**Kick-off: tracked bomb disposal robot**

Police bomb squads in smaller cities need a remote-controlled robot on tracks, with a lifting arm, a gripper and cameras. It picks up a suspect object and carries it away while the operator stays back. We plan 40 a year. Build cost should stay under 25,000 dollars each, since these squads buy from a yearly equipment budget.

**Work**
- Payload: 5 kg in any pose; 10 kg close in, hanging below the gripper, at any height.
- Finger tips reach 850 mm ahead of the tracks at car-seat height, about 400 mm.
- With the tracks standing still, the gripper moves 250 mm straight in and out, as from under a seat.
- It grips objects up to 130 mm across.
- Squads own tools with the ISO 9409-1-50-4-M6 flange. The arm must take them.

**Travel**
- Passes a 750 mm door opening.
- Parks in a van bay 1,600 mm long and 1,100 mm high. Loose antennas may come off.
- Weighs at most 105 kg, so four people can lift it.
- Drives at 2.5 km/h or more on the flat, and climbs a 25° loading ramp with 10 kg on the arm.

**Power and surroundings**
- 24 V, to suit the chargers in the squads' vans. A mission lasts 3 hours.
- IP55: rain, dust and hosing down.
- If power or radio fails, it stands still and keeps hold of its load.

**Upkeep**
- The battery is changed with the robot standing on its tracks.
- Two people can mend a torn track on site with hand tools.

**Our means**
We have machining, sheet-metal, welding, printing and assembly shops. Outside firms supply castings, forgings, mouldings, extrusions, gears, rubber, springs, heat treatment, coatings and circuit boards.

The designer's answer:

**What the loads ask of the arm**

Two cases govern: 5 kg at full stretch, and 10 kg close in. With the pads 1.52 m from the shoulder, 5 kg makes 75 N m. With the boom drawn in, 10 kg at 0.775 m makes 76 N m. The arm itself adds about 104 N m at full stretch, with outer boom, inner boom, wrist and gripper estimated at 4, 4, 3 and 2 kg. The shoulder must therefore hold about 180 N m.

**Tracks round ordinary tyres**

A moulded rubber belt with toothed drive wheels needs a large special mould, and a torn belt can't be mended on site. I put three bought 4.10/3.50-4 pneumatic wheels a side inside a track of 40 pinned links. The tyres drive it by friction and their air tensions it, so no axle needs an adjuster. Two master pins with clips open each track.

The links are PA6-GF30 with TPU treads moulded on. At 3,200 links a year the two moulds pay. They ask for draft, thin even walls and side slides with core pins for the hinge bores.

The hull is 390 mm wide and the tracks 110 mm. Over the master pins the robot measures 655 mm, which passes the door.

**Climbing the ramp**

At the limits, 115 kg on 25° needs 477 N, plus about 51 N of rolling drag at 5%. At the track's 136 mm radius that is 36 N m a side. Each side has a 350 W motor with a 30:1 worm box and an 11:18 chain, rated 40 N m at the axle. This asks 24.4 N m of a box rated 34 and a motor that gives 25 through it. Speed is 3,000 / 30 × 11/18 = 61 rpm, or 3.1 km/h.

Lighter chains link the three axles. Each upper run has a plastic rider with 30 mm of travel to take up wear.

**Reaching straight in**

A fixed boom can't move the gripper in a straight line without the tracks, which are too coarse for that. An elbow can, but halfway to the wrist its drive would have to hold over 85 N m. A telescope needs only about 160 N with the boom at 60°: 19 kg × 9.81 × sin 60°. The bought actuator gives 750 N, and its screw locks itself.

Nested extrusions with sliding pads would need special tube. Instead, two screwed plate boxes run on catalogue ball-bearing slides, 45 × 12.7 × 500 mm. The slides get 13.3 mm of side space, which leaves room for paint and sawn bars. Travel is 298 mm.

There is no turret. The tracks aim the arm, which saves a bearing, a drive, height and money.

**Lifting without a brake**

One 1,500 N actuator on the shortest lever, 100 mm, gives 150 N m and fails. Two, one on each side of the boom, give 300 N m. They push on the ends of one cross shaft, 45 mm out from the boom plates. Bending there is 1,500 × 45 / 398 = 170 MPa. At the 2,100 N peak, and doubled for the notch at the step, it is 475 MPa, under the 750 MPa yield point of heat-treated 42CrMo4. The lift screws lock themselves.

**A wrist that hangs plumb**

With 5 kg held level, the wrist carries 22 N m from the load and about 12 N m of its own weight. A strain wave gearmotor rated 40 N m fits in the boom's 76 mm tip, and a worm stage ahead of it locks it. Held level, 10 kg would need 56 N m. It is therefore carried hanging, and the wrist folds back far enough to hang plumb from -4° to 60° of boom. The low rear cover leaves room for the boom.

Roll has 8 N m and a brake. That holds 5 kg up to 163 mm off the axis. The roll shaft ends in the ISO flange.

**Fingers that stay parallel**

Plain scissor jaws would squeeze a bottle out. Each finger hangs on a parallelogram, and gear sectors couple the two sides. The opening runs from 0 to 152 mm. At 20 N m each pad presses with 20 / (2 × 0.086 × cos 6°) = 117 N when nearly shut, and harder when open. Holding 10 kg there asks for a friction of 0.42, so the pads have slotted rubber faces. That leaves no reserve on a wet, smooth case, and a dropped bomb can go off. Before release, the 20 N m jaw drive must therefore give way to a stronger one, sized for twice the 10 kg at the friction measured on wet pads. The present one fills the gripper's frame, so frame, stubs and gear sectors must grow with it, and the wrist's load be worked out again with the added weight. The model still has the 20 N m drive and the frame, stubs and gear sectors that go with it.

**Plates, stock and few tools**

At 40 a year and 25,000 dollars, castings for hull and arm lose to flat work. Nearly all plates are laser cut from a few stock thicknesses. The hull is 5052, which folds and welds well; the screwed arm plates are 6061. The deck frame is slotted 40 × 40 profile, sawn and drilled. Shafts, hubs and housings are turned. Only the track has moulds of its own. Wheels, chains, actuators, slides, gearmotors, camera housing and enclosures are bought.

**Power, leads and the stop**

A 24 V, 40 Ah pack holds 960 Wh, which allows 320 W on average over 3 hours. It lies low at the rear against the arm's weight. At full stretch the arm and 5 kg pull about 10 kg m about the front axle, against about 20 kg m from the other 67 kg of my 80 kg budget, taken at the middle axle.

The stop button, a lost radio link or the watchdog opens the contactor and closes the brakes. Leads to wrist and gripper run through a cable chain of 32 mm bend radius, and have plugs at both ends. Most hull leads are clipped to the walls.

**Building and mending it**

The hull is welded, coated and wired first. Each boom closes round its contents, from the left plate to the right. The deck then goes on with frame and boom; lift actuators, wheels, tracks, wrist and gripper follow. Ten screws, three plugs and the lamp's plug free it again. The deck's sponge seal is squeezed from 2.4 to 1.6 mm, where washers stop it and carry the screw load.

The battery slides out between the tails through a rear hatch with six screws.

**Check against the brief**

The brief's limits stand in brackets.

- Payload: missed with 10 kg, as the jaws have no reserve on a wet, smooth case. Otherwise the drive ratings cover both cases; the load on the slides, boom sag and tipping are to be tested.
- Reach: met, about 950 mm (850) ahead of the tracks.
- Straight travel: met, 298 mm (250).
- Grip: opening met, 152 mm (130); hold on wet or thin objects to be tested.
- Tool flange: met, four M6 on a 50 mm circle with 31.5 mm recess and 6 mm pin hole.
- Door: met, 655 mm (750).
- Van bay: met, about 1,430 mm (1,600) long with the boom 10° up and the gripper hanging. Height is 970 mm with the camera level, and 1,016 mm (1,100) with it tilted fully up. The whip, 1,226 mm high, comes off its magnet.
- Mass: estimated at about 92 kg, over my 80 kg budget but under the limit (105); to be weighed.
- Speed: met by calculation, 3.1 km/h (2.5).
- Ramp: drive torque suffices, 36 N m a side of 40 rated and 70 at peak; tyre grip inside a wet track, and the tread's on the ramp at tan 25° = 0.47, to be tested.
- 24 V: met by the pack; the squads must still tell whether their vans' chargers suit lithium. Three hours and IP55: to be tested.
- Holding on failure: provided by brakes and self-locking drives; to be tested.
- Battery change: met by layout. Track repair: not shown, as the tyres must be let down and pumped up again; two people's work and time with hand tools to be tested.
- Cost: not costed; prices, moulds and shop hours must be summed (25,000 dollars). Stock plate, catalogue units and the missing turret serve it.

Some weak spots stay open. With the boom low, the controller must keep the folded wrist off the hull's nose; that limit is to be written and tested. The chain riders press on the run that pulls in forward drive, and their travel takes up only 1.3% of wear on the front chains and 1.1% on the rear ones. They must move to the lower run, and get more travel or a set wear at which the chains are changed. The jaw drive's bore leaves its stubs 0.02 mm a side, so its tolerance must be agreed with the supplier. Gear and chain ratings also need confirming before ordering.

design.py (build123d, millimetres) builds the pieces and their assembly, and ends with product, the parts list, where each made piece names the folder of its shop programs. Its other words: bodies: what moves as one, the first standing still; joins: how the copies of a body hold; joints: a tree, each at 0 in the pose drawn; loops: pins that close a linkage; couples: gears, screws, belts and cables; rolls: how it runs on the floor; cables: drawn only; order: each copy with the way it comes from, and how far; show: about six seconds of the product at work; along: threaded on before the wire is fixed; prop: only held or worked on; yearly: how many are made in a year; spec: the ratings, loads, sizes and flows of such a product; drives: what moves each axis; tools: tool points with their payload. Part 1 of 6:

FILE: design.py
"""Tracked bomb disposal robot: six wheels in two tracks, a lifting telescopic boom, a wrist and a parallel gripper."""

from collections import defaultdict, namedtuple
from contextlib import contextmanager
from functools import cache
from math import acos, asin, atan2, cos, degrees, dist, hypot, pi, radians, sin, tan

from build123d import *


# ---------------------------------------------------------------- stock, holes and turned outlines
T2, T3, T5, T6, T8 = 1.9, 3.04, 4.76, 6.35, 7.94  # stock sheet and plate, named by the nearest millimetre
BAR = 12.7  # square joining bars
WASHER = {5: (5.3, 10, 1), 6: (6.4, 12, 1.6)}  # ISO 7089: bore, outside, thickness
CLEARANCE = {3: 3.4, 4: 4.5, 5: 5.5, 6: 6.6, 8: 9}
PITCH = {3: 0.5, 4: 0.7, 5: 0.8, 6: 1, 8: 1.25, 12: 1.5, 16: 1.5}  # M12 and M16 are the fine threads of cable glands
CLINCH_HOLE = {4: 5.4, 5: 6.4, 6: 8.7}
PRESS = 0.02  # a bearing's seat lies so much under its outer ring, N7
SUNK_HEAD = 2.24  # ISO 10642 head over thread diameter
X, Y, Z = Vector(1, 0, 0), Vector(0, 1, 0), Vector(0, 0, 1)
RIGHT, LEFT = SIDES = (-1, 1)
SIDE_NAME = {RIGHT: "right", LEFT: "left"}
BACK, FRONT = SIDES
END_NAME = {BACK: "back", FRONT: "front"}

# kind: plain, clear, sunk, tap or ream; spots: the mouths; way: into the piece; depth: None for a through hole
Holes = namedtuple("Holes", "kind size spots way depth", defaults=((0, 0, -1), None))
# outside, inside: the z at which the outline starts, then (diameter, z at which it ends) for each step
Round = namedtuple("Round", "outside inside chamfer", defaults=(None, 0.5))
# the section of a bent sheet in its plane: one face runs through the points and the metal lies to its left; radius: inside the bends
Bent = namedtuple("Bent", "points thickness radius plane")
# ISO 606 roller chain. tooth: the sprocket's width; plate: half a side plate's height; width: over the pins; clip: what the connecting link adds on one side
Chain = namedtuple("Chain", "pitch roller tooth plate width clip")


def at_height(z, points):
    return [(x, y, z) for x, y in points]


def grid(x, y):
    """The four corners of a pattern that is centred on the origin."""
    return [(i * x, j * y) for i in SIDES for j in SIDES]


def ring(diameter, count=4, start=45, centre=(0, 0)):
    turns = [radians(start + 360 * k / count) for k in range(count)]
    return [(centre[0] + diameter / 2 * cos(a), centre[1] + diameter / 2 * sin(a)) for a in turns]


# ---------------------------------------------------------------- running gear
AXLE_Z = 150
AXLE_PITCH = 295  # 31 pitches of 06B chain from axle to axle, less 0.3 for its slack; the taut track then flattens the end tyres by 3
AXLES = {"rear": -AXLE_PITCH, "middle": 0, "front": AXLE_PITCH}
TRACK_Y = 270
TYRE_R = 131
TYRE_WIDTH = 85
TYRE_GROOVES = (30, 3.5, 3, 22)  # in each shoulder: count, width, depth and slant
RIM_R = 63
RIM_WIDTH = 60
RIM_WEB = 4
WHEEL_PCD = 60
LINK_PITCH = 50.8
LINK_COUNT = 40
LINK_WIDTH = 110
KNUCKLE_R = 7
KNUCKLE_GAP = 0.3
LINK_WEB = 2.5
LINK_RIB = 2.5
LINK_DRAFT = 1
TREAD_TOP = 13.6
TREAD_LENGTH = 24
TREAD_WIDTH = 26
TREAD_STEP = 32
TREAD_SKIN = 1.5
TREAD_PEG = 5
TRACK_PIN_D = 5
TRACK_PIN_SEAT = 4.95
TRACK_PIN_EYE = 5.3
LINK_EYE_X = LINK_PITCH - (TRACK_PIN_EYE - TRACK_PIN_D) / 2 + 0.02  # the pitch holds with the pin pulled to the eye's far side
TRACK_PIN_HEAD = 9
TRACK_PIN_HEAD_HIGH = 2
TRACK_PIN_ROUND = 1.2
TRACK_PIN_POINT = 0.6
MASTER_PIN_D = 4.8  # slides through both links; two close each track
MASTER_PIN_HALF = LINK_WIDTH / 2 + 2.5
MASTER_GROOVE = (3.2, LINK_WIDTH / 2 + 0.2, 0.7)  # DIN 6799 3.2: diameter, start, width
FIRST_PIN_X = -275  # on the upper run
GUIDE_INSIDE = 88
GUIDE_WIDTH = 24
GUIDE_HEIGHT = 60
GUIDE_SEAT = 5
GUIDE_SHEET = 1.52
GUIDE_BEND = 6.1
GUIDE_SCREW_Y = 30
GUIDE_PILOT = 2.8

HULL_X = 352
HULL_Y = 195
HULL_Z = 95
NOSE_Z = 165
NOSE_BACK = 14
HULL_BEND = 4
DECK_Z = 278
GASKET = 2.4  # closed-cell EPDM sponge
FRAME_WIDTH = 18
FRAME_LUG = 24  # round each deck screw
GASKET_FITTED = WASHER[6][2]  # a washer in each of a gasket's holes carries the screw's load, and stops the squeeze at a third
DECK_UNDER = DECK_Z - T5
WALL_TOP = DECK_UNDER - GASKET_FITTED - T6
HULL_SHEET = T3
FLOOR_Z, REAR_INSIDE, SIDE_INSIDE = HULL_Z + HULL_SHEET, HULL_SHEET - HULL_X, HULL_Y - T5
DECK_SCREWS = [(x, side * (HULL_Y - FRAME_LUG / 2)) for x in (-295, -110, 0, 140, 295) for side in SIDES]
# A cover in the deck beside each rail opens over the chain riders, the motor's bolts and, on the right, the main fuse
SERVICE_AT = (24, 129)
SERVICE_COVER = (272, 94)
SERVICE_RIM = 9
SERVICE_LUG = 16
SERVICE_GASKET = 1.5
SERVICE_SCREWS = [*((x, side * (SERVICE_COVER[1] - SERVICE_LUG) / 2) for x in (-108, -32, 62) for side in SIDES),
                  ((SERVICE_COVER[0] - SERVICE_LUG) / 2, 0)]

# An axle's z runs outward from the hull's side; two 6204 bearings and a 25x47x7 seal carry it
HOUSING_PCD = 67
HOUSING_FLANGE = 12
HOUSING_D = 56
HOUSING_LAND = 75
FLANGE_D = 82
FLANGE_GASKET = 1
FLANGE_GAP = 0.8
INNER_BEARING = -26
OUTER_BEARING = 13
BEARING_WIDTH = 14
SEAL_Z = 28.5
AXLE_CHAIN = Chain(9.525, 6.35, 5.3, 4.1, 13.5, 3.3)  # 06B-1: 1.7 kN at the drive's peak, a fifth of its breaking load
MOTOR_CHAIN = Chain(12.7, 8.5, 7.2, 5.9, 17, 3.9)  # 08B-1
SPROCKET_TEETH = 18  # on the chains from axle to axle
DRIVE_TEETH = 18
PINION_TEETH = 11
SPROCKET_HUB = 34
PINION_HUB = 30
SPROCKET_LENGTH = 25
SPROCKET_GAP = 10  # a ring on the bearing's inner ring keeps the chain's connecting link 2.4 off the housing, with its clip either way
SPROCKET_Z = [INNER_BEARING - SPROCKET_GAP - k * SPROCKET_LENGTH for k in range(2)]  # their toothed faces; the hubs point inward
STACK_END = SPROCKET_Z[1] - SPROCKET_LENGTH
CHAIN_Y = [HULL_Y + z - AXLE_CHAIN.tooth / 2 for z in SPROCKET_Z]
MOTOR_CHAIN_Y = HULL_Y + SPROCKET_Z[1] - MOTOR_CHAIN.tooth / 2
HUB_Z = 40
HUB_END = 115
HUB_FLANGE = 12
HUB_FACE = TRACK_Y - HULL_Y - RIM_WEB / 2
# DIN 6885 for a 20 shaft
KEY_WIDTH = 6
KEY_LENGTH = 22
KEYWAY_FLOOR = 6.5
KEYWAY_TOP = 12.8
KEY_Z = (SPROCKET_Z[0] - SPROCKET_LENGTH / 2, SPROCKET_Z[1] - SPROCKET_LENGTH / 2, 72)
AXLE_ENDS = (STACK_END + 0.5, HUB_END - 25)
AXLE = Round([AXLE_ENDS[0], (20, OUTER_BEARING + BEARING_WIDTH), (25, HUB_Z), (20, AXLE_ENDS[1])])
AXLE_HOLES = [Holes("tap", 8, [(0, 0, AXLE_ENDS[0])], (0, 0, 1), 18), Holes("tap", 8, [(0, 0, AXLE_ENDS[1])], depth=18)]
HOUSING = Round([INNER_BEARING, (HOUSING_D, 0), (HOUSING_LAND, FLANGE_GAP), (FLANGE_D, HOUSING_FLANGE), (HOUSING_D, 36)],
                [INNER_BEARING, (47 - PRESS, INNER_BEARING + BEARING_WIDTH), (41, OUTER_BEARING), (47 - PRESS, 36)], 0.4)
HOUSING_HOLES = [Holes("tap", 5, at_height(0, ring(HOUSING_PCD)), (0, 0, 1), 9.5)]
AXLE_SPACER, SPROCKET_RING, REAR_SPACER = (Round([0, (27, length)], [0, (20.2, length)], 0.3) for length in (
    OUTER_BEARING - INNER_BEARING - BEARING_WIDTH, SPROCKET_GAP, SPROCKET_GAP + SPROCKET_LENGTH))
HUB = Round([HUB_Z, (34, HUB_FACE - HUB_FLANGE), (75, HUB_FACE), (34, HUB_END)], [HUB_Z, (20.02, HUB_END)])
HUB_HOLES = [Holes("tap", 8, at_height(HUB_FACE, ring(WHEEL_PCD)), depth=HUB_FLANGE),
             Holes("plain", 13, at_height(HUB_FACE, ring(55, start=0)), depth=HUB_FLANGE)]  # the plain ones save weight
WHEEL_WASHER_D = 48
AXLE_WASHER_D = 30
SHAFT_WASHER = (6.4, 25, 1.5)  # keeps the pinion on its shaft

# A rider lifts the upper run of each axle chain; its travel takes up 1.3% of wear
RIDER_X = (52, -70)  # on the front and the rear chain
RIDER_D = 30
RIDER_WIDTH = 25
RIDER_Z = AXLE_Z + AXLE_CHAIN.pitch / 2 / sin(pi / SPROCKET_TEETH) - AXLE_CHAIN.plate - RIDER_D / 2
RIDER_TRAVEL = 30
MOUNT_WIDTH = (38, 56)
MOUNT_MARGIN = 13

# Size 040 worm gearmotors, and the ribs and plates that carry them
MOTOR_X = 147.8
MOTOR_Y = 66
MOTOR_Z = 168
MOTOR_FACE = 36.5
WORM_CENTRES = 40
MOTOR_D = 80
MOTOR_SHAFT = 18
MOTOR_KEY_TOP = 11.5  # DIN 6885 for an 18 shaft
MOTOR_BOLTS = ring(75)
TENSION_TRAVEL = 6
CLAMP_HALF = 35
CLAMP_BORE = 50
CLAMP_LUG = (44, 27, 22)  # its back behind the output, its height and its width
DRAW_HOLE = 18  # of the draw bolt, off the motor plate
DRAW_Y = MOTOR_Y + MOTOR_FACE + T5 + DRAW_HOLE
RIB_X = (76, 206)  # their rear faces
RIB_TOP = 155
RIB_EAR = (100, 137, MOTOR_Z + 12)  # takes the draw bolt: from y, to y, top
RIB_SNIPE = 6
RIB_WINDOWS = [(143, 170, 109, 134), (115, 170, 109, 144)]  # round the chains' lower runs, 2.5 clear of a connecting link
RIB_HOLE = (74, 34)
RIB_HOLE_Y = 46
MOTOR_PLATE_HALF = 39

# The battery slides out through a hatch in the rear wall, between the tails, and docks on a fixed plug
BATTERY = (250, 170, 120)
BATTERY_Z = 123
BATTERY_PLAY = 1.5
BATTERY_PAD = 8
PAD_FITTED = 5.5
BATTERY_REAR = PAD_FITTED - HULL_X - GASKET_FITTED
BATTERY_FRONT = BATTERY_REAR + BATTERY[0]
BATTERY_PLUG = (64, 22, 12)
DOCK_Z = 222
DOCK_NOSE = (36, 14, 22)
DOCK_SCREWS = [(-25, 0), (25, 0)]
DOCK_CLIPS = [(side * 70, 258) for side in SIDES]
TRAY_REAR = -340
STRAP_WIDTH = 26
STRAP_X = (-250, BATTERY_FRONT - STRAP_WIDTH / 2)
STRAP_STUDS = [(-4, side * 55) for side in SIDES]
HATCH_Z = BATTERY_Z + BATTERY[2] / 2 + 0.5
HATCH_OPENING = (BATTERY[1] / 2 + BATTERY_PLAY, BATTERY[2] / 2 + 1)
HATCH_RIM = (14, 20)
HATCH_SCREWS = [(y, side * (HATCH_OPENING[1] + HATCH_RIM[1] / 2)) for y in (-80, 0, 80) for side in SIDES]

# Electrics on the floor
DRIVER_AT = (282, 52)
CONTACTOR_AT = (290, -52)
DIODE_AT = (238, -52)
DRIVER_SCREWS = grid(38, 30)
CONTACTOR_SCREWS = [(0, -18), (0, 18)]
# On the side walls, as (x, z): the fuse on the right, minus bar and terminal strip on the left, and a clipped loom along each
FUSE_AT = (-8, 224)
FUSE_SCREWS = (-26, 26)
TERMINALS_AT = (-220, 228)
TERMINAL_SCREWS = (-62, 62)
LOOM_D = 16
LOOM_REACH = 17
LOOM_Z = 251
LOOM_CLIPS = {RIGHT: (-240, -115, 85, 215), LEFT: (-115, 85, 215)}
# On the rear wall, as (y, z), and the drive camera on the front wall
ISOLATOR_AT = (-158, 207)
BREAKERS = {"Charge breaker": (-172, 246), "Logic breaker": (-147, 246), "Arm breaker": (-122, 246)}
BREAKER_DEPTH = 30
CHARGE_AT = (166, 208)
REAR_GLANDS = {"power": (129, 244), "hull": (166, 244), "video": (129, 208)}
DRIVE_CAMERA_AT = (20, 236)
DRIVE_CAMERA_SCREWS = (-9, 9)
EARTH_Z = 128

TAIL_Y = 145
TAIL_Z = 100
TAIL_X = -712
TAIL_TUBE = 25.4
TAIL_WALL = 2.4
TAIL_ROOT = -TAIL_X - HULL_X - T6
TAIL_LENGTH = TAIL_ROOT + 14
TAIL_SCREWS = [(side * 25, z) for side in SIDES for z in (113, 163)]
TAIL_PLATE = (34, 83, 172)
TAIL_GUSSET = (70, 55)
TAIL_DOUBLER = (105, 103, 176)  # inside the rear wall, from a knee to the hull's side: inner edge, bottom and top
TAIL_KNEE = (50, 22, 15)  # its depth on the floor, behind the doubler and under the frame
TAIL_ROLLER_D = 50
TAIL_ROLLER_WIDTH = 28

# ---------------------------------------------------------------- deck frame: 40 x 40 profile with 8 slots
PROFILE = 40
SLOT = 8.2
SLOT_LIP = 4.3
SLOT_DEPTH = 13.5
CORE_HOLE = 6.8
RAIL_Y = 60
CROSS_X = 325
RAIL_TOP = DECK_Z + PROFILE
RAIL_LENGTH = 2 * CROSS_X - PROFILE
CROSS_LENGTH = 2 * HULL_Y
PLATE_X = -CROSS_X - PROFILE / 2
PLATE_TOP = 688
MAST_TOP = 962
PLATE_BACK = PLATE_X - T2
RAIL_SCREWS = [(x, side * RAIL_Y) for x in (-230, -100, 240) for side in SIDES]
CROSS_SCREWS = [(end * CROSS_X, side * 130) for end in SIDES for side in SIDES]
UPRIGHT_BOLTS = [(-CROSS_X, side * RAIL_Y) for side in SIDES]
BRACKET_LEG = 40
BRACKET_HOLE = 24
BRACKET_WALL = 5
POLE_AT = (-168, 150)
LEAD_HOLE = (167, 346)  # the arm's leads pass the rear plate here
LEAD_HOLE_D = 38
LEAD_D = 7
CLIP_REACH = 12  # from a P-clip's screw to its lead
LIFT_LANE = {RIGHT: -168, LEFT: 100}  # the y at which each lift actuator's lead lies on the deck
LEAD_CLIPS = [(x, y + CLIP_REACH) for y in LIFT_LANE.values() for x in (-235, -135)]

# 280 x 190 enclosures
BOX_Y = 100
BOX_Z = 508
BOX_POSTS = grid(83, 128)
BOX_POST_R = 12
BOX_DEPTH = 98
BOX_LID = 28
BOX_WALL = 3
PLATE_SLOT_SCREWS = [(side * 130, DECK_Z + PROFILE / 2) for side in SIDES] + [(side * RAIL_Y, z) for side in SIDES for z in (342, 670)]
BOX_SCREWS = [(side * BOX_Y + y, BOX_Z + z) for side in SIDES for y, z in BOX_POSTS]
CLIP_SCREWS = [(-105, 671), (25, 671)]
BOARD = (150, 180)
BOARD_THICK = 1.6
BOARD_CORNER = 3
BOARD_HOLE = 3.2
BOARD_AT = (0, -30)
BOARD_SCREWS = grid(69, 84) + [(-33, -60), (33, -60), (-26, 80)]
BOX_BOSSES = grid(55, 112)  # moulded into every such enclosure, for a mounting plate
BOX_BOSS_TOP = 9
MOUNTING_PLATE = (166, 242)
STANDOFF = (4.2, 8)
BOARD_POST = BOX_BOSS_TOP + STANDOFF[1]
# Plugs on the controller board
CHANNEL_PLUGS = {name: (22 * k - 55, -48) for k, name in enumerate(("left lift", "roll", "telescope", "jaws", "right lift", "pitch"))}
POWER_PLUG, SIGNAL_PLUG, LINK_PLUG, GAUGE_PLUG, STOP_PLUG, RADIO_PLUG = (-50, -66), (62, 40), (58, 14), (62, 3), (-52, 78), (0, 78)
POWER_PEGS = [(POWER_PLUG[0] + side * 8, POWER_PLUG[1] - 3) for side in SIDES]
POWER_PEG_D = 3
RADIO_AT = (-32, 90)
TRANSMITTER_AT = (-32, 40)
SWITCH_AT = (-32, -40)
RADIO_SCREWS = (-44, 44)
SMA = (46, 12, 14)  # the mouth of a unit's socket, which points along x
SMA_PLUG = 14  # a mated plug stands so far beyond it
ANTENNA_ENTRY = 44
# Sockets in the boxes' bottom walls: box, x, depth behind the rear plate, kind and key. Two rows leave 19 or more round each plug
# for the fingers, and no plug enters any socket but its own
SOCKETS = {
    "left lift": (RIGHT, -57, 30, "Motor", "A"), "telescope": (RIGHT, -19, 30, "Motor", "B"), "pitch": (RIGHT, 19, 30, "Motor", "C"),
    "right lift": (RIGHT, 57, 30, "Motor", "D"), "power": (RIGHT, -57, 78, "Power", "G"), "hull": (RIGHT, -19, 78, "Signal", "J"),
    "roll": (RIGHT, 19, 78, "Motor", "E"), "jaws": (RIGHT, 57, 78, "Motor", "F"),
    "video": (LEFT, 19, 78, "Signal", "K"), "camera": (LEFT, 0, 30, "Signal", "L"),
}
SOCKET_DEPTH = 12
PLUG_END = 40
STOP_AT = (-40, 60)
UNIT_PLUG = (8, 10, 32)  # IEC 61076-2-104 M8 plug on a lead's far end: thread, outside and length
ELBOW_PLUG = (12, 14.5, 19, 26)  # IEC 61076-2-101 M12: thread, outside, height and reach of its tail
COUPLING = 7  # length of their threads
SOCKET_FLANGE = 3
PUCK_AT = (55, 80)
PUCK_TOP = 758

# ---------------------------------------------------------------- boom: x along it from the shoulder, z across it
SHOULDER = Vector(-163, 0, 421)
BOOM_ANGLE = 10
COVER = 1.52
INNER_Y = 42  # outer face of the inner boom
SLIDE_SPACE = 13.3  # a 12.7 slide asks for 12.7 to 13.5; the paint takes 0.25 and the sawn bars scatter by 0.2
BOOM_Y = INNER_Y + SLIDE_SPACE  # inner face of the outer boom
INNER_INSIDE = INNER_Y - T5
BOOM_TIP = 555
BOOM_TOP = 64
BOOM_BELLY = -76
BOOM_TAPER = 2.4
BOOM_TAIL = -60
BOOM_BARS = (62, 255, 443)
BOOM_COVER_START = 48
BOOM_COVER_Y = 38
SADDLE_Y = 40
SADDLE_LIFT = 9.5
SADDLE_BASE = 1.5
SPARE_HOLES = [(25, 42), *((x, 46) for x in (225, 294, 410, 480))]
LIFT_PIN = (124, 44)
LIFT_Y = 105
FOOT_PIN = Vector(180, 0, 308)
AXIS_Z = 4
PITCH_X = 775
INNER_HALF = 38
INNER_START = 55
INNER_STEP = 165
INNER_BARS = (205, 620)
INNER_COVER = (190, 742)
INNER_BOTTOM_END = 668  # the roll motor folds in between the side plates ahead of it
INNER_COVER_Y = 26
ANCHOR_X = 42  # pins of the telescope actuator
KEEPER_AT = (ANCHOR_X + 10, AXIS_Z - 11)  # a washer here keeps the rear pin in
TELESCOPE_CLIP = (-38, -30)  # grips the actuator's lead inside the left plate
ROD_X = 452  # pins of the telescope actuator
SLIDE_LENGTH = 500
SLIDE_HEIGHT = 45
SLIDE_SHEET = 1.2
SLIDE_TIP = 695  # of the inner member, which is 140 of its 500 out while the boom is in
SLIDE_RAIL_HEIGHT = 24
SLIDE_RAIL_THICK = 6
SLIDE_RAIL_SHEET = 1.5
SLIDE_MIDDLE = (36, 8.7)  # height of the middle member, and where its back lies
SLIDE_SCREWS = (90, 310, 530)
SLIDE_RAIL_SCREWS = (225, 340, 500, 668)
INNER_SLOTS = [(240, 325), (355, 435), (515, 653)]  # behind the slide's rail, to save weight
INNER_SLOT_HIGH = 17
PITCH_MOTOR_SCREWS = [(PITCH_X - 53, AXIS_Z + side * 16) for side in SIDES]
PIVOT_PCD = 50
CHEEK_Y = RAIL_Y + PROFILE / 2
BLOCK_THICK = 15.88
BLOCK_X = (-62, 20)
BLOCK_HALF = 40
SOLE_THICK = 12.7
SOLE_X = (-30, 40)
BLOCK_SCREWS = (-22, -5, 12)
SOLE_BOLTS = (-15, 28)
BLOCK_FOOT = RAIL_TOP + SOLE_THICK - SHOULDER.Z
CHEEK_SCREWS = [(-5, 30), (5, -30), (-52, 22), (-47, -20)]
CHEEK_REAR = -64
CHEEK_TOP = 46
CHEEK_LOW = -72
CHEEK_FRONT = 33
GUSSET_X = (-99, -33)
GUSSET_SCREW = (-41, -63)
GUSSET_FOOT_SCREW = -77
GUSSET_TOP = -54
FOOT_X = (-11, 68)
FOOT_WIDTH = 34
FOOT_SLOT = 18.4
FOOT_BOSS = 11
FOOT_BASE = 12
FOOT_SCREWS = (22, 52)
FOOT_HIGH = FOOT_PIN.Z - DECK_Z
EYE_D = 10
ROD_D = 20
LUG_WIDTH = 18
LIFT_STROKE = 150
TELESCOPE_STROKE = 300
DEAD_LENGTH = {LIFT_STROKE: 112, TELESCOPE_STROKE: 105}  # closed length less stroke; the lift's limit switch stops the boom 12 above the front rail
TUBE_END = 73  # from an actuator's rear eye to the mouth of its tube, less its stroke

# The cable chain runs back along the outer boom, up round its loop, forward, and down to the inner boom
CHAIN_R = 32
CHAIN_HIGH = 22
CHAIN_WIDE = 40
CHAIN_LINK = 24.5
CHAIN_CHEEK = 2.5
CHAIN_PIN = 6
# The chain's first pin, and its end brackets
CHAIN_FIXED = 373.5
CHAIN_LIFT = 12.5
CHAIN_FOOT = 3
CHAIN_SCREW = 19.5
CHAIN_SCREW_Y = 12
# Links in the lower run, in a half turn and in the upper run
CHAIN_LOWER = 7
CHAIN_TURN = 4
CHAIN_UPPER = 20
CHAIN_BEND = 180 / CHAIN_TURN
CHAIN_SLOPE = degrees(asin((BOOM_TOP - AXIS_Z - INNER_HALF) / (CHAIN_UPPER * CHAIN_LINK)))
CHAIN_MOVING = CHAIN_FIXED + CHAIN_LINK * (CHAIN_UPPER * cos(radians(CHAIN_SLOPE)) - CHAIN_LOWER)

PIVOT_TUBE = Round([-BOOM_Y, (57.15, BOOM_Y)], [-BOOM_Y, (42 - PRESS, 12 - BOOM_Y), (37, BOOM_Y - 12), (42 - PRESS, BOOM_Y)])  # seats of two 6004
PIVOT_WAIST = (44, 39)  # diameter and half length, between the bearings
PIVOT_TUBE_HOLES = [Holes("tap", 4, at_height(end * BOOM_Y, ring(PIVOT_PCD)), (0, 0, -end), 10) for end in SIDES]
SHOULDER_SHAFT = Round([-CHEEK_Y, (19.97, CHEEK_Y)], chamfer=1)  # slides through blocks and bearings, so that the boom comes off whole
SHOULDER_SHAFT_HOLES = [Holes("tap", 6, [(0, 0, end * CHEEK_Y)], (0, 0, -end), 18) for end in SIDES]
RING_LENGTH = CHEEK_Y - BLOCK_THICK - BOOM_Y - 0.1
SHOULDER_RING = Round([0, (26, RING_LENGTH)], [0, (20.2, RING_LENGTH)], 0.3)
SPACER_HALF = BOOM_Y - 12.1
SHOULDER_SPACER = Round([-SPACER_HALF, (26, -8), (36.4, 8), (26, SPACER_HALF)], [-SPACER_HALF, (20.5, SPACER_HALF)], 0.8)  # its land centres it for the shaft
LIFT_END = LIFT_Y + ROD_D / 2 + 0.3
LIFT_SHOULDER = LIFT_Y - ROD_D / 2 - 0.3
LIFT_SHAFT = Round([-LIFT_END, (EYE_D - 0.05, -LIFT_SHOULDER), (15.95, -BOOM_Y), (19.05, BOOM_Y), (15.95, LIFT_SHOULDER), (EYE_D - 0.05, LIFT_END)])
LIFT_SHAFT_HOLES = [Holes("tap", 5, [(0, 0, end * LIFT_END)], (0, 0, -end), 12) for end in SIDES]
FOOT_PIN_ROUND = Round([-3, (15, 0), (EYE_D - 0.05, FOOT_WIDTH + 4)], chamfer=0.4)
CLIP_GROOVE = (8, FOOT_WIDTH + 0.2, 1.1)  # DIN 6799 8: diameter, start, width
ANCHOR_LENGTH = {"boom": BOOM_Y - LUG_WIDTH / 2 - 0.2, "rod": INNER_INSIDE - ROD_D / 2 - 0.2}
ANCHOR_SOCKET = {"boom": 12, "rod": 11}
ANCHOR_SEAT = 19
ANCHOR_PIN = Round([-T5, (ANCHOR_SEAT - 0.05, ANCHOR_LENGTH["boom"]), (EYE_D - 0.05, BOOM_Y + 20)], chamfer=1)  # pulls out to the left
ANCHOR_PIN_HOLES = [Holes("tap", 5, [(0, 0, -T5)], (0, 0, 1), 10)]  # for a puller

# ---------------------------------------------------------------- wrist: z up from the pitch axis, x forward
WRIST_ANGLE = 3.5
WRIST_Y = 49
WRIST_HALF = 36
WRIST_TOP = 40
WRIST_BOTTOM = -240
WRIST_OPEN = {FRONT: -60, BACK: -158}  # tops of covers and posts; the low back lets the wrist hang plumb under the raised boom
WRIST_POSTS = grid(WRIST_HALF - T3 - BAR / 2, WRIST_Y - BAR / 2)
WRIST_SIDE_SCREWS = (-68, -210)
WRIST_COVER_SCREW = {FRONT: -124, BACK: -180}
WRIST_SOCKET = (-6, -140)  # in the left side
STUB_FLANGE = 32
STUB_PCD = 23
DOWEL_D = 4  # two dowels carry the torque of each stub
DOWEL_LENGTH = 8
DOWEL_SLOT = (DOWEL_D + 0.55, DOWEL_D + 0.05)  # length and width; a plate takes its first dowel in a reamed hole, its second in this slot
PITCH_DOWELS = ring(36, 2, 90)
PITCH_STUB = Round([4, (15, INNER_Y), (17.6, INNER_Y + 1), (44, WRIST_Y)], chamfer=0.3)
PITCH_FLATS = (11, INNER_Y - 6)  # across the flats, where they end
ROLL_X = 7
ROLL_PCD = 44
ROLL_MOTOR_PCD = 28
ROLL_BEARING = 10  # width of a 6003
ROLL_SPREAD = 24  # from one to the other
ROLL_NUT = ROLL_SPREAD + ROLL_BEARING
ROLL_TOP = 46
ROLL_HOUSING = Round([0, (52, ROLL_TOP)], [0, (35 - PRESS, ROLL_BEARING), (31, ROLL_SPREAD), (35 - PRESS, ROLL_NUT), (36, ROLL_TOP)])
ROLL_HOUSING_HOLES = [Holes("tap", 4, at_height(0, ring(ROLL_PCD)), (0, 0, 1), 10),
                      Holes("tap", 4, at_height(ROLL_TOP, ring(ROLL_PCD, start=0)), depth=10)]
ROLL_SPACER = Round([ROLL_BEARING, (22, ROLL_SPREAD)], [ROLL_BEARING, (17.2, ROLL_SPREAD)], 0.3)
# Tool flange to ISO 9409-1-50-4-M6
FLANGE_FACE = -15.5
FLANGE_THICK = 10
FLANGE_BACK = FLANGE_FACE + FLANGE_THICK
FLANGE_PCD = 50
FLANGE_RECESS = (31.5, 6)
FLANGE_PIN_D = 6
FLANGE_PIN = ring(FLANGE_PCD, 1, -45)
GRIPPER_SCREWS = ring(FLANGE_PCD, 2, 0)  # the gripper takes the two that a driver reaches beside the jaw motor
PILOT_SEAT = 20
FLANGE_PILOT = Round([-3, (PILOT_SEAT + 0.05, 0), (FLANGE_RECESS[0] - 0.04, FLANGE_RECESS[1] - 1)])
HOME_CAM = (29.2, 6.35, 2.5)  # radius, width and depth of a step round half the flange: the home sensor reads which way the gripper is turned
ROLL_BORE = 8
ROLL_NOSE = ROLL_TOP + 1.5
ROLL_KEYWAY = (3, 5.4)
ROLL_SHAFT = Round([FLANGE_FACE, (63, FLANGE_BACK), (22, 0), (17, ROLL_NUT - 0.5), (16, ROLL_NUT + 11), (14, ROLL_NOSE)],
                   [FLANGE_FACE, (FLANGE_RECESS[0], FLANGE_FACE + FLANGE_RECESS[1]), (ROLL_BORE, ROLL_NOSE)], 0.4)
ROLL_SHAFT_HOLES = [Holes("tap", 6, at_height(FLANGE_FACE, ring(FLANGE_PCD, start=0)), (0, 0, 1), FLANGE_THICK),
                    Holes("ream", FLANGE_PIN_D + 0.02, at_height(FLANGE_FACE, FLANGE_PIN), (0, 0, 1), FLANGE_THICK)]
ROLL_THREAD = (16, 1.5, ROLL_NUT + 2.5, ROLL_NUT + 11)
ROLL_RELIEF = (13.6, ROLL_NUT - 0.5, 3)

# ---------------------------------------------------------------- gripper: z up from the flange, y across the jaws
ROLL_ANGLE = -4
GRIP_DEPTH = 82.55
GRIP_HEIGHT = 69.85
GRIP_LENGTH = 122
GRIP_WALL = 3.175
DRIVER_WAY = 11.5  # for the flange screws and their driver, through link block and frame
MODULE = 2
SECTOR_TEETH = 32
BACKLASH = 0.3
ARM_PIVOT = (MODULE * SECTOR_TEETH / 2, -GRIP_HEIGHT / 2)
ARM_LENGTH = 86
ARM_ANGLE = 33
ARM_ROOT_R = 27
ARM_TIP_R = 18
JAW_SHUT = 5.9
JAW_OPEN = 82
LINK_OFFSET = (-17, -45)
JAW_LINK_R = 9.5
FINGER_R = 14
ELBOW = (ARM_PIVOT[0] + ARM_LENGTH * sin(radians(ARM_ANGLE)), ARM_PIVOT[1] - ARM_LENGTH * cos(radians(ARM_ANGLE)))
LINK_PIVOT = (ARM_PIVOT[0] + LINK_OFFSET[0], ARM_PIVOT[1] + LINK_OFFSET[1])
KNEE = (ELBOW[0] + LINK_OFFSET[0], ELBOW[1] + LINK_OFFSET[1])
FINGER_EDGES = (50, 76)
FINGER_TIP = -232
PAD_Z = -198
PAD_HEIGHT = 64
PAD_FACE = 38
PAD_RUBBER = 3
PAD_SLOT = (62, 4, 14)  # length, width and pitch of the slots whose edges bite on the load
PAD_BEND = 4
PAD_WEB = PAD_FACE + PAD_RUBBER + T6
PAD_SCREWS = [(x, z) for x in (-20, 0, 20) for z in (-21, 0, 21)]
FINGER_SCREWS = [(64, PAD_Z + dz) for dz in (-6, 24)]
BUSH_LENGTH = 5
BUSH_HEAD = 1
BUSH_SEAT = 8
PIVOT_BUSH = Round([-BUSH_LENGTH, (BUSH_SEAT - 0.06, 0), (12, BUSH_HEAD)], [-BUSH_LENGTH, (5.2, BUSH_HEAD)], 0.2)
FINGER_X = GRIP_DEPTH / 2  # inner faces of the three layers of plates
JAW_LINK_X = FINGER_X - (BUSH_LENGTH + T5) / 2
ARM_X = FINGER_X + T5 + (BUSH_LENGTH - T5) / 2
JAW_STUB = Round([2, (10, FINGER_X + 1.1), (STUB_FLANGE, ARM_X)], chamfer=0.3)
JAW_FLATS = (8, 22)
JAW_DOWELS = ring(STUB_PCD, 2, 90)
JAW_BLOCK = (GRIP_DEPTH - 2 * BUSH_LENGTH, 44, 19)
JAW_BLOCK_SCREWS = [(-9, 0), (9, 0)]
# The jaw drive rides on its two stubs, clear of the frame; a pin in the slot of its torque arm keeps it from turning
JAW_HEAD = Round([-27, (50, -18), (62, 18), (50, 27)], [-27, (17.1, 27)], 1)
JAW_SOCKET = (0, -GRIP_LENGTH / 2, -13)
TORQUE_PIN = (14, -48)
TORQUE_GROOVE = (CLIP_GROOVE[0], GRIP_DEPTH + 0.5, CLIP_GROOVE[2])
BOTTLE_D = 76.4
BOTTLE_NECK = 30
BOTTLE_HEIGHT = 164
BOTTLE_CAP = 16
BOTTLE_Z = -274

# ---------------------------------------------------------------- camera: x forward from the tilt axis
CAMERA_PIVOT = Vector(-158, POLE_AT[1], 833)
CAMERA_TILT = 23
POLE_D = 38.1
POLE_WALL = 3
POLE_TOP = 606
UPPER_POLE_D = 31.75
UPPER_POLE_WALL = 1.5
UPPER_POLE_Z = (520, 809)
POLE_FOOT = Round([0, (69, 9), (47, 45)], [0, (17, 9), (POLE_D + 0.1, 45)])
POLE_FOOT_PCD = 58
POLE_SCREW_Z = 30
POLE_OUTLET = LEAD_HOLE[1]  # the lead leaves the pole rearward at this height
PLUG_WAY = UNIT_PLUG[1] + 1  # bore of the pole's bush and the boom's grommet, which a lead's M8 plug passes
PLUG_LENGTH = 28
PLUG_SCREW = 12
PLUG_TOP_SCREWS = [(3, -6), (3, 6)]
PLUG_CABLE = (-6.5, 0)
PLUG_BORE = 8
POLE_PLUG = Round([-PLUG_LENGTH, (UPPER_POLE_D - 2 * UPPER_POLE_WALL - 0.25, 0)])
COLLAR_D = 47
COLLAR_HALF = 21
COLLAR_LUG = 8
COLLAR_SCREWS = [(-28, -10), (-28, 10)]
SERVO_SCREWS = [(x, y) for x in (10, 25) for y in (-13, 13)]
YOKE_INSIDE = 24.5
YOKE_TOP = 33
YOKE_CENTRE = (6, 26)
YOKE_R = 47
HORN_SCREWS = [(-9, 0), (9, 0)]
MODULE_SCREWS = [(x, y) for x in (-5, 40) for y in (-12, 12)]
CAMERA_CABLE_X = -28
CAMERA_SPOUT = 11
CASE_X = 96
CASE_R = 44
CASE_AXIS = 72
CASE_SEAM = 67
CASE_FLAT = 27
CASE_WALL = 2
BEZEL = 10
WINDOW = (56, 46)
WINDOW_Z = 73
SHIELD_R = 50
SHIELD_ARC = 82
SHIELD_EDGE = (-108, 112)
SHIELD_CROWN = (-92, 136)
SHIELD_POSTS = (-78, 76)
SHIELD_SHEET = 0.91
LATCH_X = -66
HINGE_X = (-50, 40)
BLANK_X = -52
LAMP_AT = Vector(299, 102, 377)
LAMP_R = 34
LAMP_WIDTH = 72
LAMP_LUG = (CROSS_X - 4, RAIL_TOP + 17)
LAMP_SCREW_Y = 124
LAMP_SOCKET = (LAMP_LUG[0] - 10 - LAMP_AT.X, -9, LAMP_LUG[1] + 1 - LAMP_AT.Z)  # behind its lug, so that the deck comes free of the hull


# ================================================================ features that many pieces share
def spot(origin, z_dir=Z, x_dir=None):
    """The place at origin whose z points along z_dir."""
    z_dir = Vector(z_dir)
    return Location(Plane(Vector(origin), x_dir or (X if abs(z_dir.X) < 0.9 else Y), z_dir))


def drill(patterns):
    """Cuts hole patterns into the part being built. A blind hole ends flat."""
    for holes in patterns:
        size = CLEARANCE[holes.size] if holes.kind in ("clear", "sunk") else holes.size
        with Locations(*[spot(mouth, -Vector(holes.way)) for mouth in holes.spots]):
            if holes.kind == "sunk":
                CounterSinkHole(size / 2, SUNK_HEAD * holes.size / 2, holes.depth, 90)
            else:
                Hole(size / 2, holes.depth)


def outline(points, radius=0, plane=Plane.XY):
    """A sketch through the corner points, with rounded corners."""
    with BuildSketch(plane) as sketch:
        with BuildLine():
            Polyline(*points, close=True)
        make_face()
        if radius:
            fillet(sketch.vertices(), radius)
    return sketch.sketch


def stepped(steps, chamfer, outside):
    """The (r, z) corners of a stepped outline, with every edge that stands out chamfered."""
    way, z, points = (1 if outside else -1), steps[0], []
    radii = [d / 2 for d, _ in steps[1:]]
    for k, (r, (_, end)) in enumerate(zip(radii, steps[1:])):
        before, after = (min(chamfer, way * (r - radii[j]) / 2) if 0 <= j < len(radii) else chamfer for j in (k - 1, k + 1))
        before, after = (min(c, (end - z) / 3) for c in (before, after))
        points += [(r - way * before, z), (r, z + before)] if before > 0 else [(r, z)]
        points += [(r, end - after), (r - way * after, end)] if after > 0 else [(r, end)]
        z = end
    return points


def half_section(piece):
    """The sketch that is revolved about z into a turned piece."""
    outer = stepped(piece.outside, piece.chamfer, True)
    inner = stepped(piece.inside, piece.chamfer, False) if piece.inside else [(0, outer[0][1]), (0, outer[-1][1])]
    return outline(outer + inner[::-1], plane=Plane.XZ)


def turned(piece, holes=()):
    with BuildPart() as part:
        revolve(half_section(piece), Axis.Z)
        drill(holes)
    return part.part


def plate(sketch, thickness, holes=()):
    with BuildPart() as part:
        extrude(sketch, thickness, dir=Z)
        drill(holes)
    return part.part


def disc(diameter):
    with BuildSketch() as sketch:
        Circle(diameter / 2)
    return sketch.sketch


def panel(x0, x1, y0, y1, radius=2):
    return outline([(x0, y0), (x1, y0), (x1, y1), (x0, y1)], radius)


def bent_section(sheet):
    points, thickness, radius, plane = sheet
    corners = [Vector(p) for p in points]
    ways = [(b - a).normalized() for a, b in zip(corners, corners[1:])]
    lefts = [Z.cross(way) for way in ways]
    mitres = [lefts[0], *((a + b) / (1 + a.dot(b)) for a, b in zip(lefts, lefts[1:])), lefts[-1]]
    others = [corner + mitre * thickness for corner, mitre in zip(corners, mitres)]
    with BuildSketch(plane) as sketch:
        with BuildLine():
            Polyline(*corners, *others[::-1], close=True)
        make_face()
        for k in range(1, len(corners) - 1):
            inside, outside = (others[k], corners[k]) if ways[k - 1].cross(ways[k]).Z > 0 else (corners[k], others[k])
            fillet(sketch.vertices().sort_by_distance(inside)[0], radius)
            fillet(sketch.vertices().sort_by_distance(outside)[0], radius + thickness)
    return sketch.sketch


def block(x, y, z, mode=Mode.ADD):
    """Adds a box between the given pairs of coordinates to the part being built."""
    with Locations((sum(x) / 2, sum(y) / 2, sum(z) / 2)):
        Box(abs(x[1] - x[0]), abs(y[1] - y[0]), abs(z[1] - z[0]), mode=mode)


def post(start, way, diameter, length, mode=Mode.ADD):
    """Adds a cylinder from start along way to the part being built."""
    with Locations(spot(start, way)):
        Cylinder(diameter / 2, length, align=(Align.CENTER, Align.CENTER, Align.MIN), mode=mode)


def tapered_link(length, first, second):
    """The outline round two circles of radius first and second, the second lying length below the first."""
    lean = asin((first - second) / length)
    top, low = (first * cos(lean), -first * sin(lean)), (second * cos(lean), -length - second * sin(lean))
    with BuildSketch() as sketch:
        with BuildLine():
            ThreePointArc(top, (0, first), (-top[0], top[1]))
            Line((-top[0], top[1]), (-low[0], low[1]))
            ThreePointArc((-low[0], low[1]), (0, -length - second), low)
            Line(low, top)
        make_face()
    return sketch.sketch


# ================================================================ hull
HULL_SECTION = [(-HULL_X, WALL_TOP), (-HULL_X, HULL_Z), (HULL_X - NOSE_BACK, HULL_Z), (HULL_X, NOSE_Z), (HULL_X, WALL_TOP)]
BELLY = Bent(HULL_SECTION, HULL_SHEET, HULL_BEND, Plane.XZ)
NOSE_LEAN = atan2(NOSE_BACK, NOSE_Z - HULL_Z)
NOSE_OUT = Vector(cos(NOSE_LEAN), 0, -sin(NOSE_LEAN))
EARTH_AT = Vector(HULL_X - (NOSE_Z - EARTH_Z) * tan(NOSE_LEAN), 0, EARTH_Z)
FLOOR_UNITS = {"Track driver": (DRIVER_AT, DRIVER_SCREWS), "Contactor": (CONTACTOR_AT, CONTACTOR_SCREWS), "Return diode": (DIODE_AT, CONTACTOR_SCREWS)}
FLOOR_SCREWS = [(at[0] + x, at[1] + y) for at, screws in FLOOR_UNITS.values() for x, y in screws]

WALL_UNITS = {RIGHT: {"Fuse": (FUSE_AT, FUSE_SCREWS)}, LEFT: {"Minus bar": (FUSE_AT, FUSE_SCREWS), "Terminal strip": (TERMINALS_AT, TERMINAL_SCREWS)}}
WALL_SCREWS = {side: [(x + dx, z) for (x, z), screws in units.values() for dx in screws] for side, units in WALL_UNITS.items()}
LOOM_SCREWS = {side: [(x, LOOM_Z - LOOM_REACH) for x in places] for side, places in LOOM_CLIPS.items()}
HATCH_NUTS = [(y, HATCH_Z + z) for y, z in HATCH_SCREWS]
TAIL_BOLTS = [(side * TAIL_Y + y, z) for side in SIDES for y, z in TAIL_SCREWS]


def rear_wall(points):
    return [(-HULL_X, y, z) for y, z in points]


def hatch_outline(rim, radius):
    x, y = (half + grow for half, grow in zip(HATCH_OPENING, rim))
    return panel(-x, x, -y, y, radius)


@cache
def make_hull_belly():
    camera_y, camera_z = DRIVE_CAMERA_AT
    with BuildPart() as belly:
        extrude(bent_section(BELLY), SIDE_INSIDE, both=True)
        with BuildSketch(Plane.YZ.offset(-HULL_X)):  # the battery slides out through it
            with Locations((0, HATCH_Z)):
                add(hatch_outline((0, 0), 4))
        extrude(amount=HULL_SHEET, mode=Mode.SUBTRACT)
        drill(Holes(*holes, HULL_SHEET) for holes in (
            ("clear", 4, at_height(HULL_Z, FLOOR_SCREWS), Z),
            ("plain", CLINCH_HOLE[6], rear_wall(HATCH_NUTS), X),
            ("clear", 6, rear_wall(TAIL_BOLTS), X),
            ("plain", 16.3, rear_wall([*REAR_GLANDS.values(), CHARGE_AT]), X),
            ("plain", 22.3, rear_wall([ISOLATOR_AT]), X),
            ("plain", 12.3, rear_wall(BREAKERS.values()), X),
            ("clear", 3, [(HULL_X, camera_y + y, camera_z) for y in DRIVE_CAMERA_SCREWS], -X),
            ("plain", 7, [(HULL_X, camera_y, camera_z)], -X),
            ("clear", 5, [EARTH_AT], -NOSE_OUT),
        ))
    return belly.part


def hull_side(side):
    with BuildPart() as wall:
        with BuildSketch() as sketch:
            add(outline(HULL_SECTION))
            fillet(sketch.vertices().filter_by(lambda corner: corner.Y < WALL_TOP - 1), HULL_BEND + HULL_SHEET)
        extrude(amount=T5, dir=Z)
        drill([Holes("plain", HOUSING_D + 0.3, [(x, AXLE_Z, T5) for x in AXLES.values()]),
               Holes("clear", 5, [(*p, T5) for x in AXLES.values() for p in ring(HOUSING_PCD, centre=(x, AXLE_Z))]),
               Holes("clear", 5, at_height(T5, LOOM_SCREWS[side])), Holes("clear", 4, at_height(T5, WALL_SCREWS[side]))])
    return wall.part


@cache
def make_hull_side():
    return hull_side(RIGHT)


@cache
def make_left_hull_side():
    return hull_side(LEFT)


@cache
def make_tail_doubler():
    """Takes the tail's bolts, and leads their pull into the knee and the hull's side: 55 MPa with 490 N on the rollers"""
    inner, low, top = TAIL_DOUBLER
    return plate(panel(inner, SIDE_INSIDE, low, top), T8, [Holes("clear", 6, [(TAIL_Y + y, z, T8) for y, z in TAIL_SCREWS])])


@cache
def make_tail_knee():
    """Stands on the rear wall from the floor to the frame, beside the battery's hatch"""
    foot, waist, head = (REAR_INSIDE + depth for depth in TAIL_KNEE)
    return plate(outline([(REAR_INSIDE, FLOOR_Z + RIB_SNIPE), (REAR_INSIDE + RIB_SNIPE, FLOOR_Z), (foot, FLOOR_Z), (foot, FLOOR_Z + RIB_SNIPE),
                          (waist, FLOOR_Z + 20), (waist, TAIL_DOUBLER[2] + 20), (head, WALL_TOP), (REAR_INSIDE, WALL_TOP)]), T6)


def frame_outline():
    with BuildSketch() as sketch:
        RectangleRounded(2 * HULL_X, 2 * HULL_Y, 2)
        RectangleRounded(2 * (HULL_X - FRAME_WIDTH), 2 * (HULL_Y - FRAME_WIDTH), 8, mode=Mode.SUBTRACT)
        with Locations(*DECK_SCREWS):
            RectangleRounded(FRAME_LUG + 6, FRAME_LUG, 5)
    return sketch.sketch


HULL_FRAME_HOLES = [Holes("tap", 6, at_height(T6, DECK_SCREWS))]


@cache
def make_hull_frame():
    return plate(frame_outline(), T6, HULL_FRAME_HOLES)


@cache
def make_deck_gasket():
    return plate(frame_outline(), GASKET, [Holes("plain", WASHER[6][1] + 0.6, at_height(GASKET, DECK_SCREWS))])


FOOT_BOLTS = [(FOOT_PIN.X + x, side * LIFT_Y) for side in SIDES for x in FOOT_SCREWS]
RAIL_BOLTS = [(SHOULDER.X + x, side * RAIL_Y) for side in SIDES for x in SOLE_BOLTS]
POLE_BOLTS = ring(POLE_FOOT_PCD, 3, 270, POLE_AT)
SERVICE_BOLTS = {side: [(SERVICE_AT[0] + x, side * SERVICE_AT[1] + y) for x, y in SERVICE_SCREWS] for side in SIDES}
DECK_HOLES = [
    Holes("clear", 6, at_height(T5, DECK_SCREWS + RAIL_SCREWS + CROSS_SCREWS + FOOT_BOLTS)),
    Holes("clear", 8, at_height(T5, RAIL_BOLTS + UPRIGHT_BOLTS)),
    Holes("tap", 5, at_height(T5, POLE_BOLTS + LEAD_CLIPS + SERVICE_BOLTS[RIGHT] + SERVICE_BOLTS[LEFT])),
]


def service_outline():
    return panel(*(end * size / 2 for size in SERVICE_COVER for end in SIDES), 12)


def service_opening():
    with BuildSketch() as sketch:
        RectangleRounded(*(size - 2 * SERVICE_RIM for size in SERVICE_COVER), 6)
        with Locations(*SERVICE_SCREWS):
            Circle(SERVICE_LUG / 2 + 0.5, mode=Mode.SUBTRACT)
    return sketch.sketch


@cache
def make_deck():
    opening = service_opening()
    with BuildSketch() as sketch:
        add(panel(-HULL_X, HULL_X, -HULL_Y, HULL_Y))
        with Locations(*[(SERVICE_AT[0], side * SERVICE_AT[1]) for side in SIDES]):
            add(opening, mode=Mode.SUBTRACT)
    return plate(sketch.sketch, T5, DECK_HOLES)


@cache
def make_service_cover():
    return plate(service_outline(), T2, [Holes("clear", 5, at_height(T2, SERVICE_SCREWS))])


@cache
def make_service_gasket():
    with BuildSketch() as sketch:
        add(service_outline())
        add(service_opening(), mode=Mode.SUBTRACT)
    return plate(sketch.sketch, SERVICE_GASKET, [Holes("plain", WASHER[5][1] + 0.6, at_height(SERVICE_GASKET, SERVICE_SCREWS))])


# ================================================================ axles and drive
@cache
def make_axle_housing():
    return turned(HOUSING, HOUSING_HOLES)


@cache
def make_housing_gasket():
    """Lies round the housing's land, which bears on the hull and holds the screws."""
    return plate(disc(FLANGE_D), FLANGE_GASKET, [Holes("plain", HOUSING_LAND + 0.3, [(0, 0, FLANGE_GASKET)])])


@cache
def make_axle():
    with BuildPart() as axle:
        revolve(half_section(AXLE), Axis.Z)
        drill(AXLE_HOLES)
        with BuildSketch(Plane.YZ.offset(KEYWAY_FLOOR)):
            with Locations(*[(0, z) for z in KEY_Z]):
                SlotOverall(KEY_LENGTH, KEY_WIDTH, rotation=90)
        extrude(amount=KEY_WIDTH, mode=Mode.SUBTRACT)
    return axle.part


@cache
def make_axle_spacer():
    return turned(AXLE_SPACER)


@cache
def make_sprocket_ring():
    return turned(SPROCKET_RING)


@cache
def make_rear_spacer():
    return turned(REAR_SPACER)


@cache
def make_wheel_hub():
    with BuildPart() as hub:
        revolve(half_section(HUB), Axis.Z)
        drill(HUB_HOLES)
        block((0, KEYWAY_TOP), (-KEY_WIDTH / 2, KEY_WIDTH / 2), (HUB_Z, HUB_END), Mode.SUBTRACT)
    return hub.part


@cache
def make_wheel_washer():
    return plate(disc(WHEEL_WASHER_D), T5, [Holes("clear", 8, [(0, 0, T5)])])


@cache
def make_axle_washer():
    return plate(disc(AXLE_WASHER_D), T3, [Holes("clear", 8, [(0, 0, T3)])])


def floor_rib(top, window, thickness, holes=()):
    """Welded across the floor from side to side, where it leads the motors' reaction into the walls; the chains' lower runs pass through it."""
    edge = [(SIDE_INSIDE - RIB_SNIPE, FLOOR_Z), (SIDE_INSIDE, FLOOR_Z + RIB_SNIPE), (SIDE_INSIDE, RIB_TOP), *top]
    inner, outer, low, high = window
    with BuildSketch() as sketch:
        add(outline(edge + [(-y, z) for y, z in edge[::-1]]))
        with Locations(*[(side * (inner + outer) / 2, (low + high) / 2) for side in SIDES]):
            RectangleRounded(outer - inner, high - low, 3, mode=Mode.SUBTRACT)
        with Locations(*[(side * RIB_HOLE_Y, (FLOOR_Z + RIB_TOP) / 2) for side in SIDES]):
            SlotOverall(*RIB_HOLE, mode=Mode.SUBTRACT)
    return plate(sketch.sketch, thickness, holes)


@cache
def make_floor_rib():
    return floor_rib([], RIB_WINDOWS[1], T3)


@cache
def make_motor_rib():
    inner, outer, top = RIB_EAR
    return floor_rib([(outer + 4, RIB_TOP), (outer, top), (inner, top), (inner - 12, RIB_TOP)], RIB_WINDOWS[0], T5,
                     [Holes("clear", 6, [(side * DRAW_Y, MOTOR_Z, T5) for side in SIDES])])


@cache
def make_motor_plate():
    """Welded to the floor and between the ribs. Its slots set the motor chain's tension."""
    rear, front, top = RIB_X[0] + T5, RIB_X[1], MOTOR_Z + MOTOR_PLATE_HALF
    with BuildPart() as part:
        with BuildSketch():
            add(outline([(rear + RIB_SNIPE, FLOOR_Z), (front - RIB_SNIPE, FLOOR_Z), (front, FLOOR_Z + RIB_SNIPE), (front, RIB_TOP),
                         (MOTOR_X + MOTOR_PLATE_HALF, top), (MOTOR_X - MOTOR_PLATE_HALF, top), (rear, RIB_EAR[2]), (rear, FLOOR_Z + RIB_SNIPE)]))
            with Locations((MOTOR_X, MOTOR_Z)):
                SlotCenterToCenter(TENSION_TRAVEL, 32, mode=Mode.SUBTRACT)
                with Locations(*MOTOR_BOLTS):
                    SlotCenterToCenter(TENSION_TRAVEL, CLEARANCE[6], mode=Mode.SUBTRACT)
            with Locations(((rear + front) / 2, FLOOR_Z + 20)):  # saves weight
                SlotOverall(76, 20, mode=Mode.SUBTRACT)
        extrude(amount=T5, dir=Z)
    return part.part


MOTOR_CLAMP = Bent([(-CLAMP_LUG[0], CLAMP_LUG[1]), (-CLAMP_LUG[0], 0), (CLAMP_HALF, 0)], T3, 4, Plane.XZ)


@cache
def make_motor_clamp():
    """A steel plate that spreads the four bolts' load over the slots. The draw bolt in its lug pulls the motor back against the chain."""
    back, high, wide = CLAMP_LUG
    with BuildPart() as clamp:
        extrude(bent_section(MOTOR_CLAMP), wide / 2, both=True)
        extrude(panel(-CLAMP_HALF, CLAMP_HALF, -CLAMP_HALF, CLAMP_HALF, 8), T3, dir=Z)
        drill([Holes("plain", CLAMP_BORE, [(0, 0, T3)]), Holes("clear", 6, at_height(T3, MOTOR_BOLTS)),
               Holes("clear", 6, [(-back, 0, DRAW_HOLE)], X, T3)])
    return clamp.part


def mount_sheet(plane):
    half, deep = MOUNT_WIDTH[plane] / 2, SIDE_INSIDE - CHAIN_Y[plane] - RIDER_WIDTH / 2
    return Bent([(-half, deep), (-half, 0), (half, 0), (half, deep)], T3, 3.2, Plane.XZ)


def rider_mount(plane):
    """A channel whose legs are welded to the hull's side; the origin lies in the middle of its slot, on the face that the rider is clamped to."""
    with BuildPart() as mount:
        extrude(bent_section(mount_sheet(plane)), RIDER_TRAVEL / 2 + MOUNT_MARGIN, both=True)
        with BuildSketch():
            SlotCenterToCenter(RIDER_TRAVEL, CLEARANCE[8], rotation=90)
        extrude(amount=T3, mode=Mode.SUBTRACT)
    return mount.part


@cache
def make_front_rider_mount():
    return rider_mount(0)


@cache
def make_rear_rider_mount():
    return rider_mount(1)


RIDER_NUT_HOLES = [Holes("tap", 8, [(0, 0, T6)])]


@cache
def make_rider_nut():
    """Its tail stands out of the channel as a handle, and keeps it from turning."""
    with BuildSketch() as sketch:
        add(outline([(-9, -9), (9, -9), (9, 9), (4, 14), (4, 48), (-4, 48), (-4, 14), (-9, 9)], 2))
    return plate(sketch.sketch, T6, RIDER_NUT_HOLES)


TRAY_HALF, STRAP_TOP = HATCH_OPENING[0], BATTERY_Z + BATTERY[2] + BATTERY_PLAY
TRAY = Bent([(TRAY_HALF, FLOOR_Z), (TRAY_HALF, BATTERY_Z), (-TRAY_HALF, BATTERY_Z), (-TRAY_HALF, FLOOR_Z)], T2, 2, Plane.YZ.offset(TRAY_REAR))
STRAP = Bent([(-TRAY_HALF, FLOOR_Z + RIB_SNIPE), (-TRAY_HALF, STRAP_TOP), (TRAY_HALF, STRAP_TOP), (TRAY_HALF, FLOOR_Z + RIB_SNIPE)], T2, 2, Plane.YZ)


@cache
def make_battery_hatch():
    return plate(hatch_outline(HATCH_RIM, 12), T3, [Holes("clear", 6, at_height(T3, HATCH_SCREWS))])


@cache
def make_hatch_gasket():
    with BuildSketch() as sketch:
        add(hatch_outline(HATCH_RIM, 12))
        add(hatch_outline((0, 0), 4), mode=Mode.SUBTRACT)
    return plate(sketch.sketch, GASKET, [Holes("plain", WASHER[6][1] + 0.6, at_height(GASKET, HATCH_SCREWS))])


@cache
def make_battery_tray():
    """A channel, welded legs down on the floor, on which the battery slides."""
    with BuildPart() as tray:
        extrude(bent_section(TRAY), BATTERY_FRONT - TRAY_REAR, dir=X)
        with BuildSketch(Plane.XY.offset(BATTERY_Z)):
            add(panel(TRAY_REAR + 20, BATTERY_FRONT - 20, 22 - TRAY_HALF, TRAY_HALF - 22, 10))
        extrude(amount=T2, dir=-Z, mode=Mode.SUBTRACT)
    return tray.part


@cache
def make_tray_end():
    """The bulkhead that stops the battery, and carries its plug and the clips of both main leads."""
    half = TRAY_HALF + T2
    with BuildSketch() as sketch:
        add(panel(-half, half, FLOOR_Z, DOCK_CLIPS[0][1] + 8))
        add(panel(22 - half, half - 22, BATTERY_Z + 14, DOCK_Z - 26, 10), mode=Mode.SUBTRACT)
        with Locations((0, DOCK_Z)):
            RectangleRounded(DOCK_NOSE[0] + 4, DOCK_NOSE[1] + 4, 3, mode=Mode.SUBTRACT)
    return plate(sketch.sketch, T2, [Holes("clear", 4, [(y, DOCK_Z, T2) for y, _ in DOCK_SCREWS]), Holes("clear", 5, at_height(T2, DOCK_CLIPS))])


@cache
def make_battery_strap():
    """A hoop, welded to the tray's legs, that guides the battery and keeps it down."""
    with BuildPart() as strap:
        extrude(bent_section(STRAP), STRAP_WIDTH / 2, both=True)
        drill([Holes("plain", 5, at_height(STRAP_TOP, STRAP_STUDS), Z, T2)])
    return strap.part


@cache
def make_battery_pad():
    return plate(panel(-60, 60, -12, 12), BATTERY_PAD)


# ================================================================ track
def tread_pegs(mode):
    """The pegs that key the tread into the link's web; they widen toward the tyre"""
    with Locations(*[(LINK_PITCH / 2, y, KNUCKLE_R - LINK_WEB / 2) for y in (-42, -18, 0, 18, 42)]):
        Cone(TREAD_PEG / 2 + 0.3, TREAD_PEG / 2 - 0.3, LINK_WEB, mode=mode)


@cache
def make_track_tread():
    """Three dimpled blocks on a common skin, moulded over the link."""
    skin = KNUCKLE_R + TREAD_SKIN
    with BuildPart() as tread:
        with BuildSketch(Plane.XY.offset(KNUCKLE_R)):
            with Locations((LINK_PITCH / 2, 0)):
                RectangleRounded(TREAD_LENGTH + 2, 2 * TREAD_STEP + TREAD_WIDTH + 4, 4)
        extrude(amount=TREAD_SKIN, taper=3)
        with BuildSketch(Plane.XY.offset(skin)):
            with Locations((LINK_PITCH / 2, 0)), GridLocations(0, TREAD_STEP, 1, 3):
                RectangleRounded(TREAD_LENGTH, TREAD_WIDTH, 3)
        extrude(amount=TREAD_TOP - skin, taper=3)
        with BuildSketch(Plane.XY.offset(TREAD_TOP)):
            with Locations((LINK_PITCH / 2, 0)), GridLocations(0, TREAD_STEP, 1, 3):
                RectangleRounded(TREAD_LENGTH - 9, TREAD_WIDTH - 9, 2)
        extrude(amount=skin - TREAD_TOP, taper=3, mode=Mode.SUBTRACT)
        tread_pegs(Mode.ADD)
    return tread.part
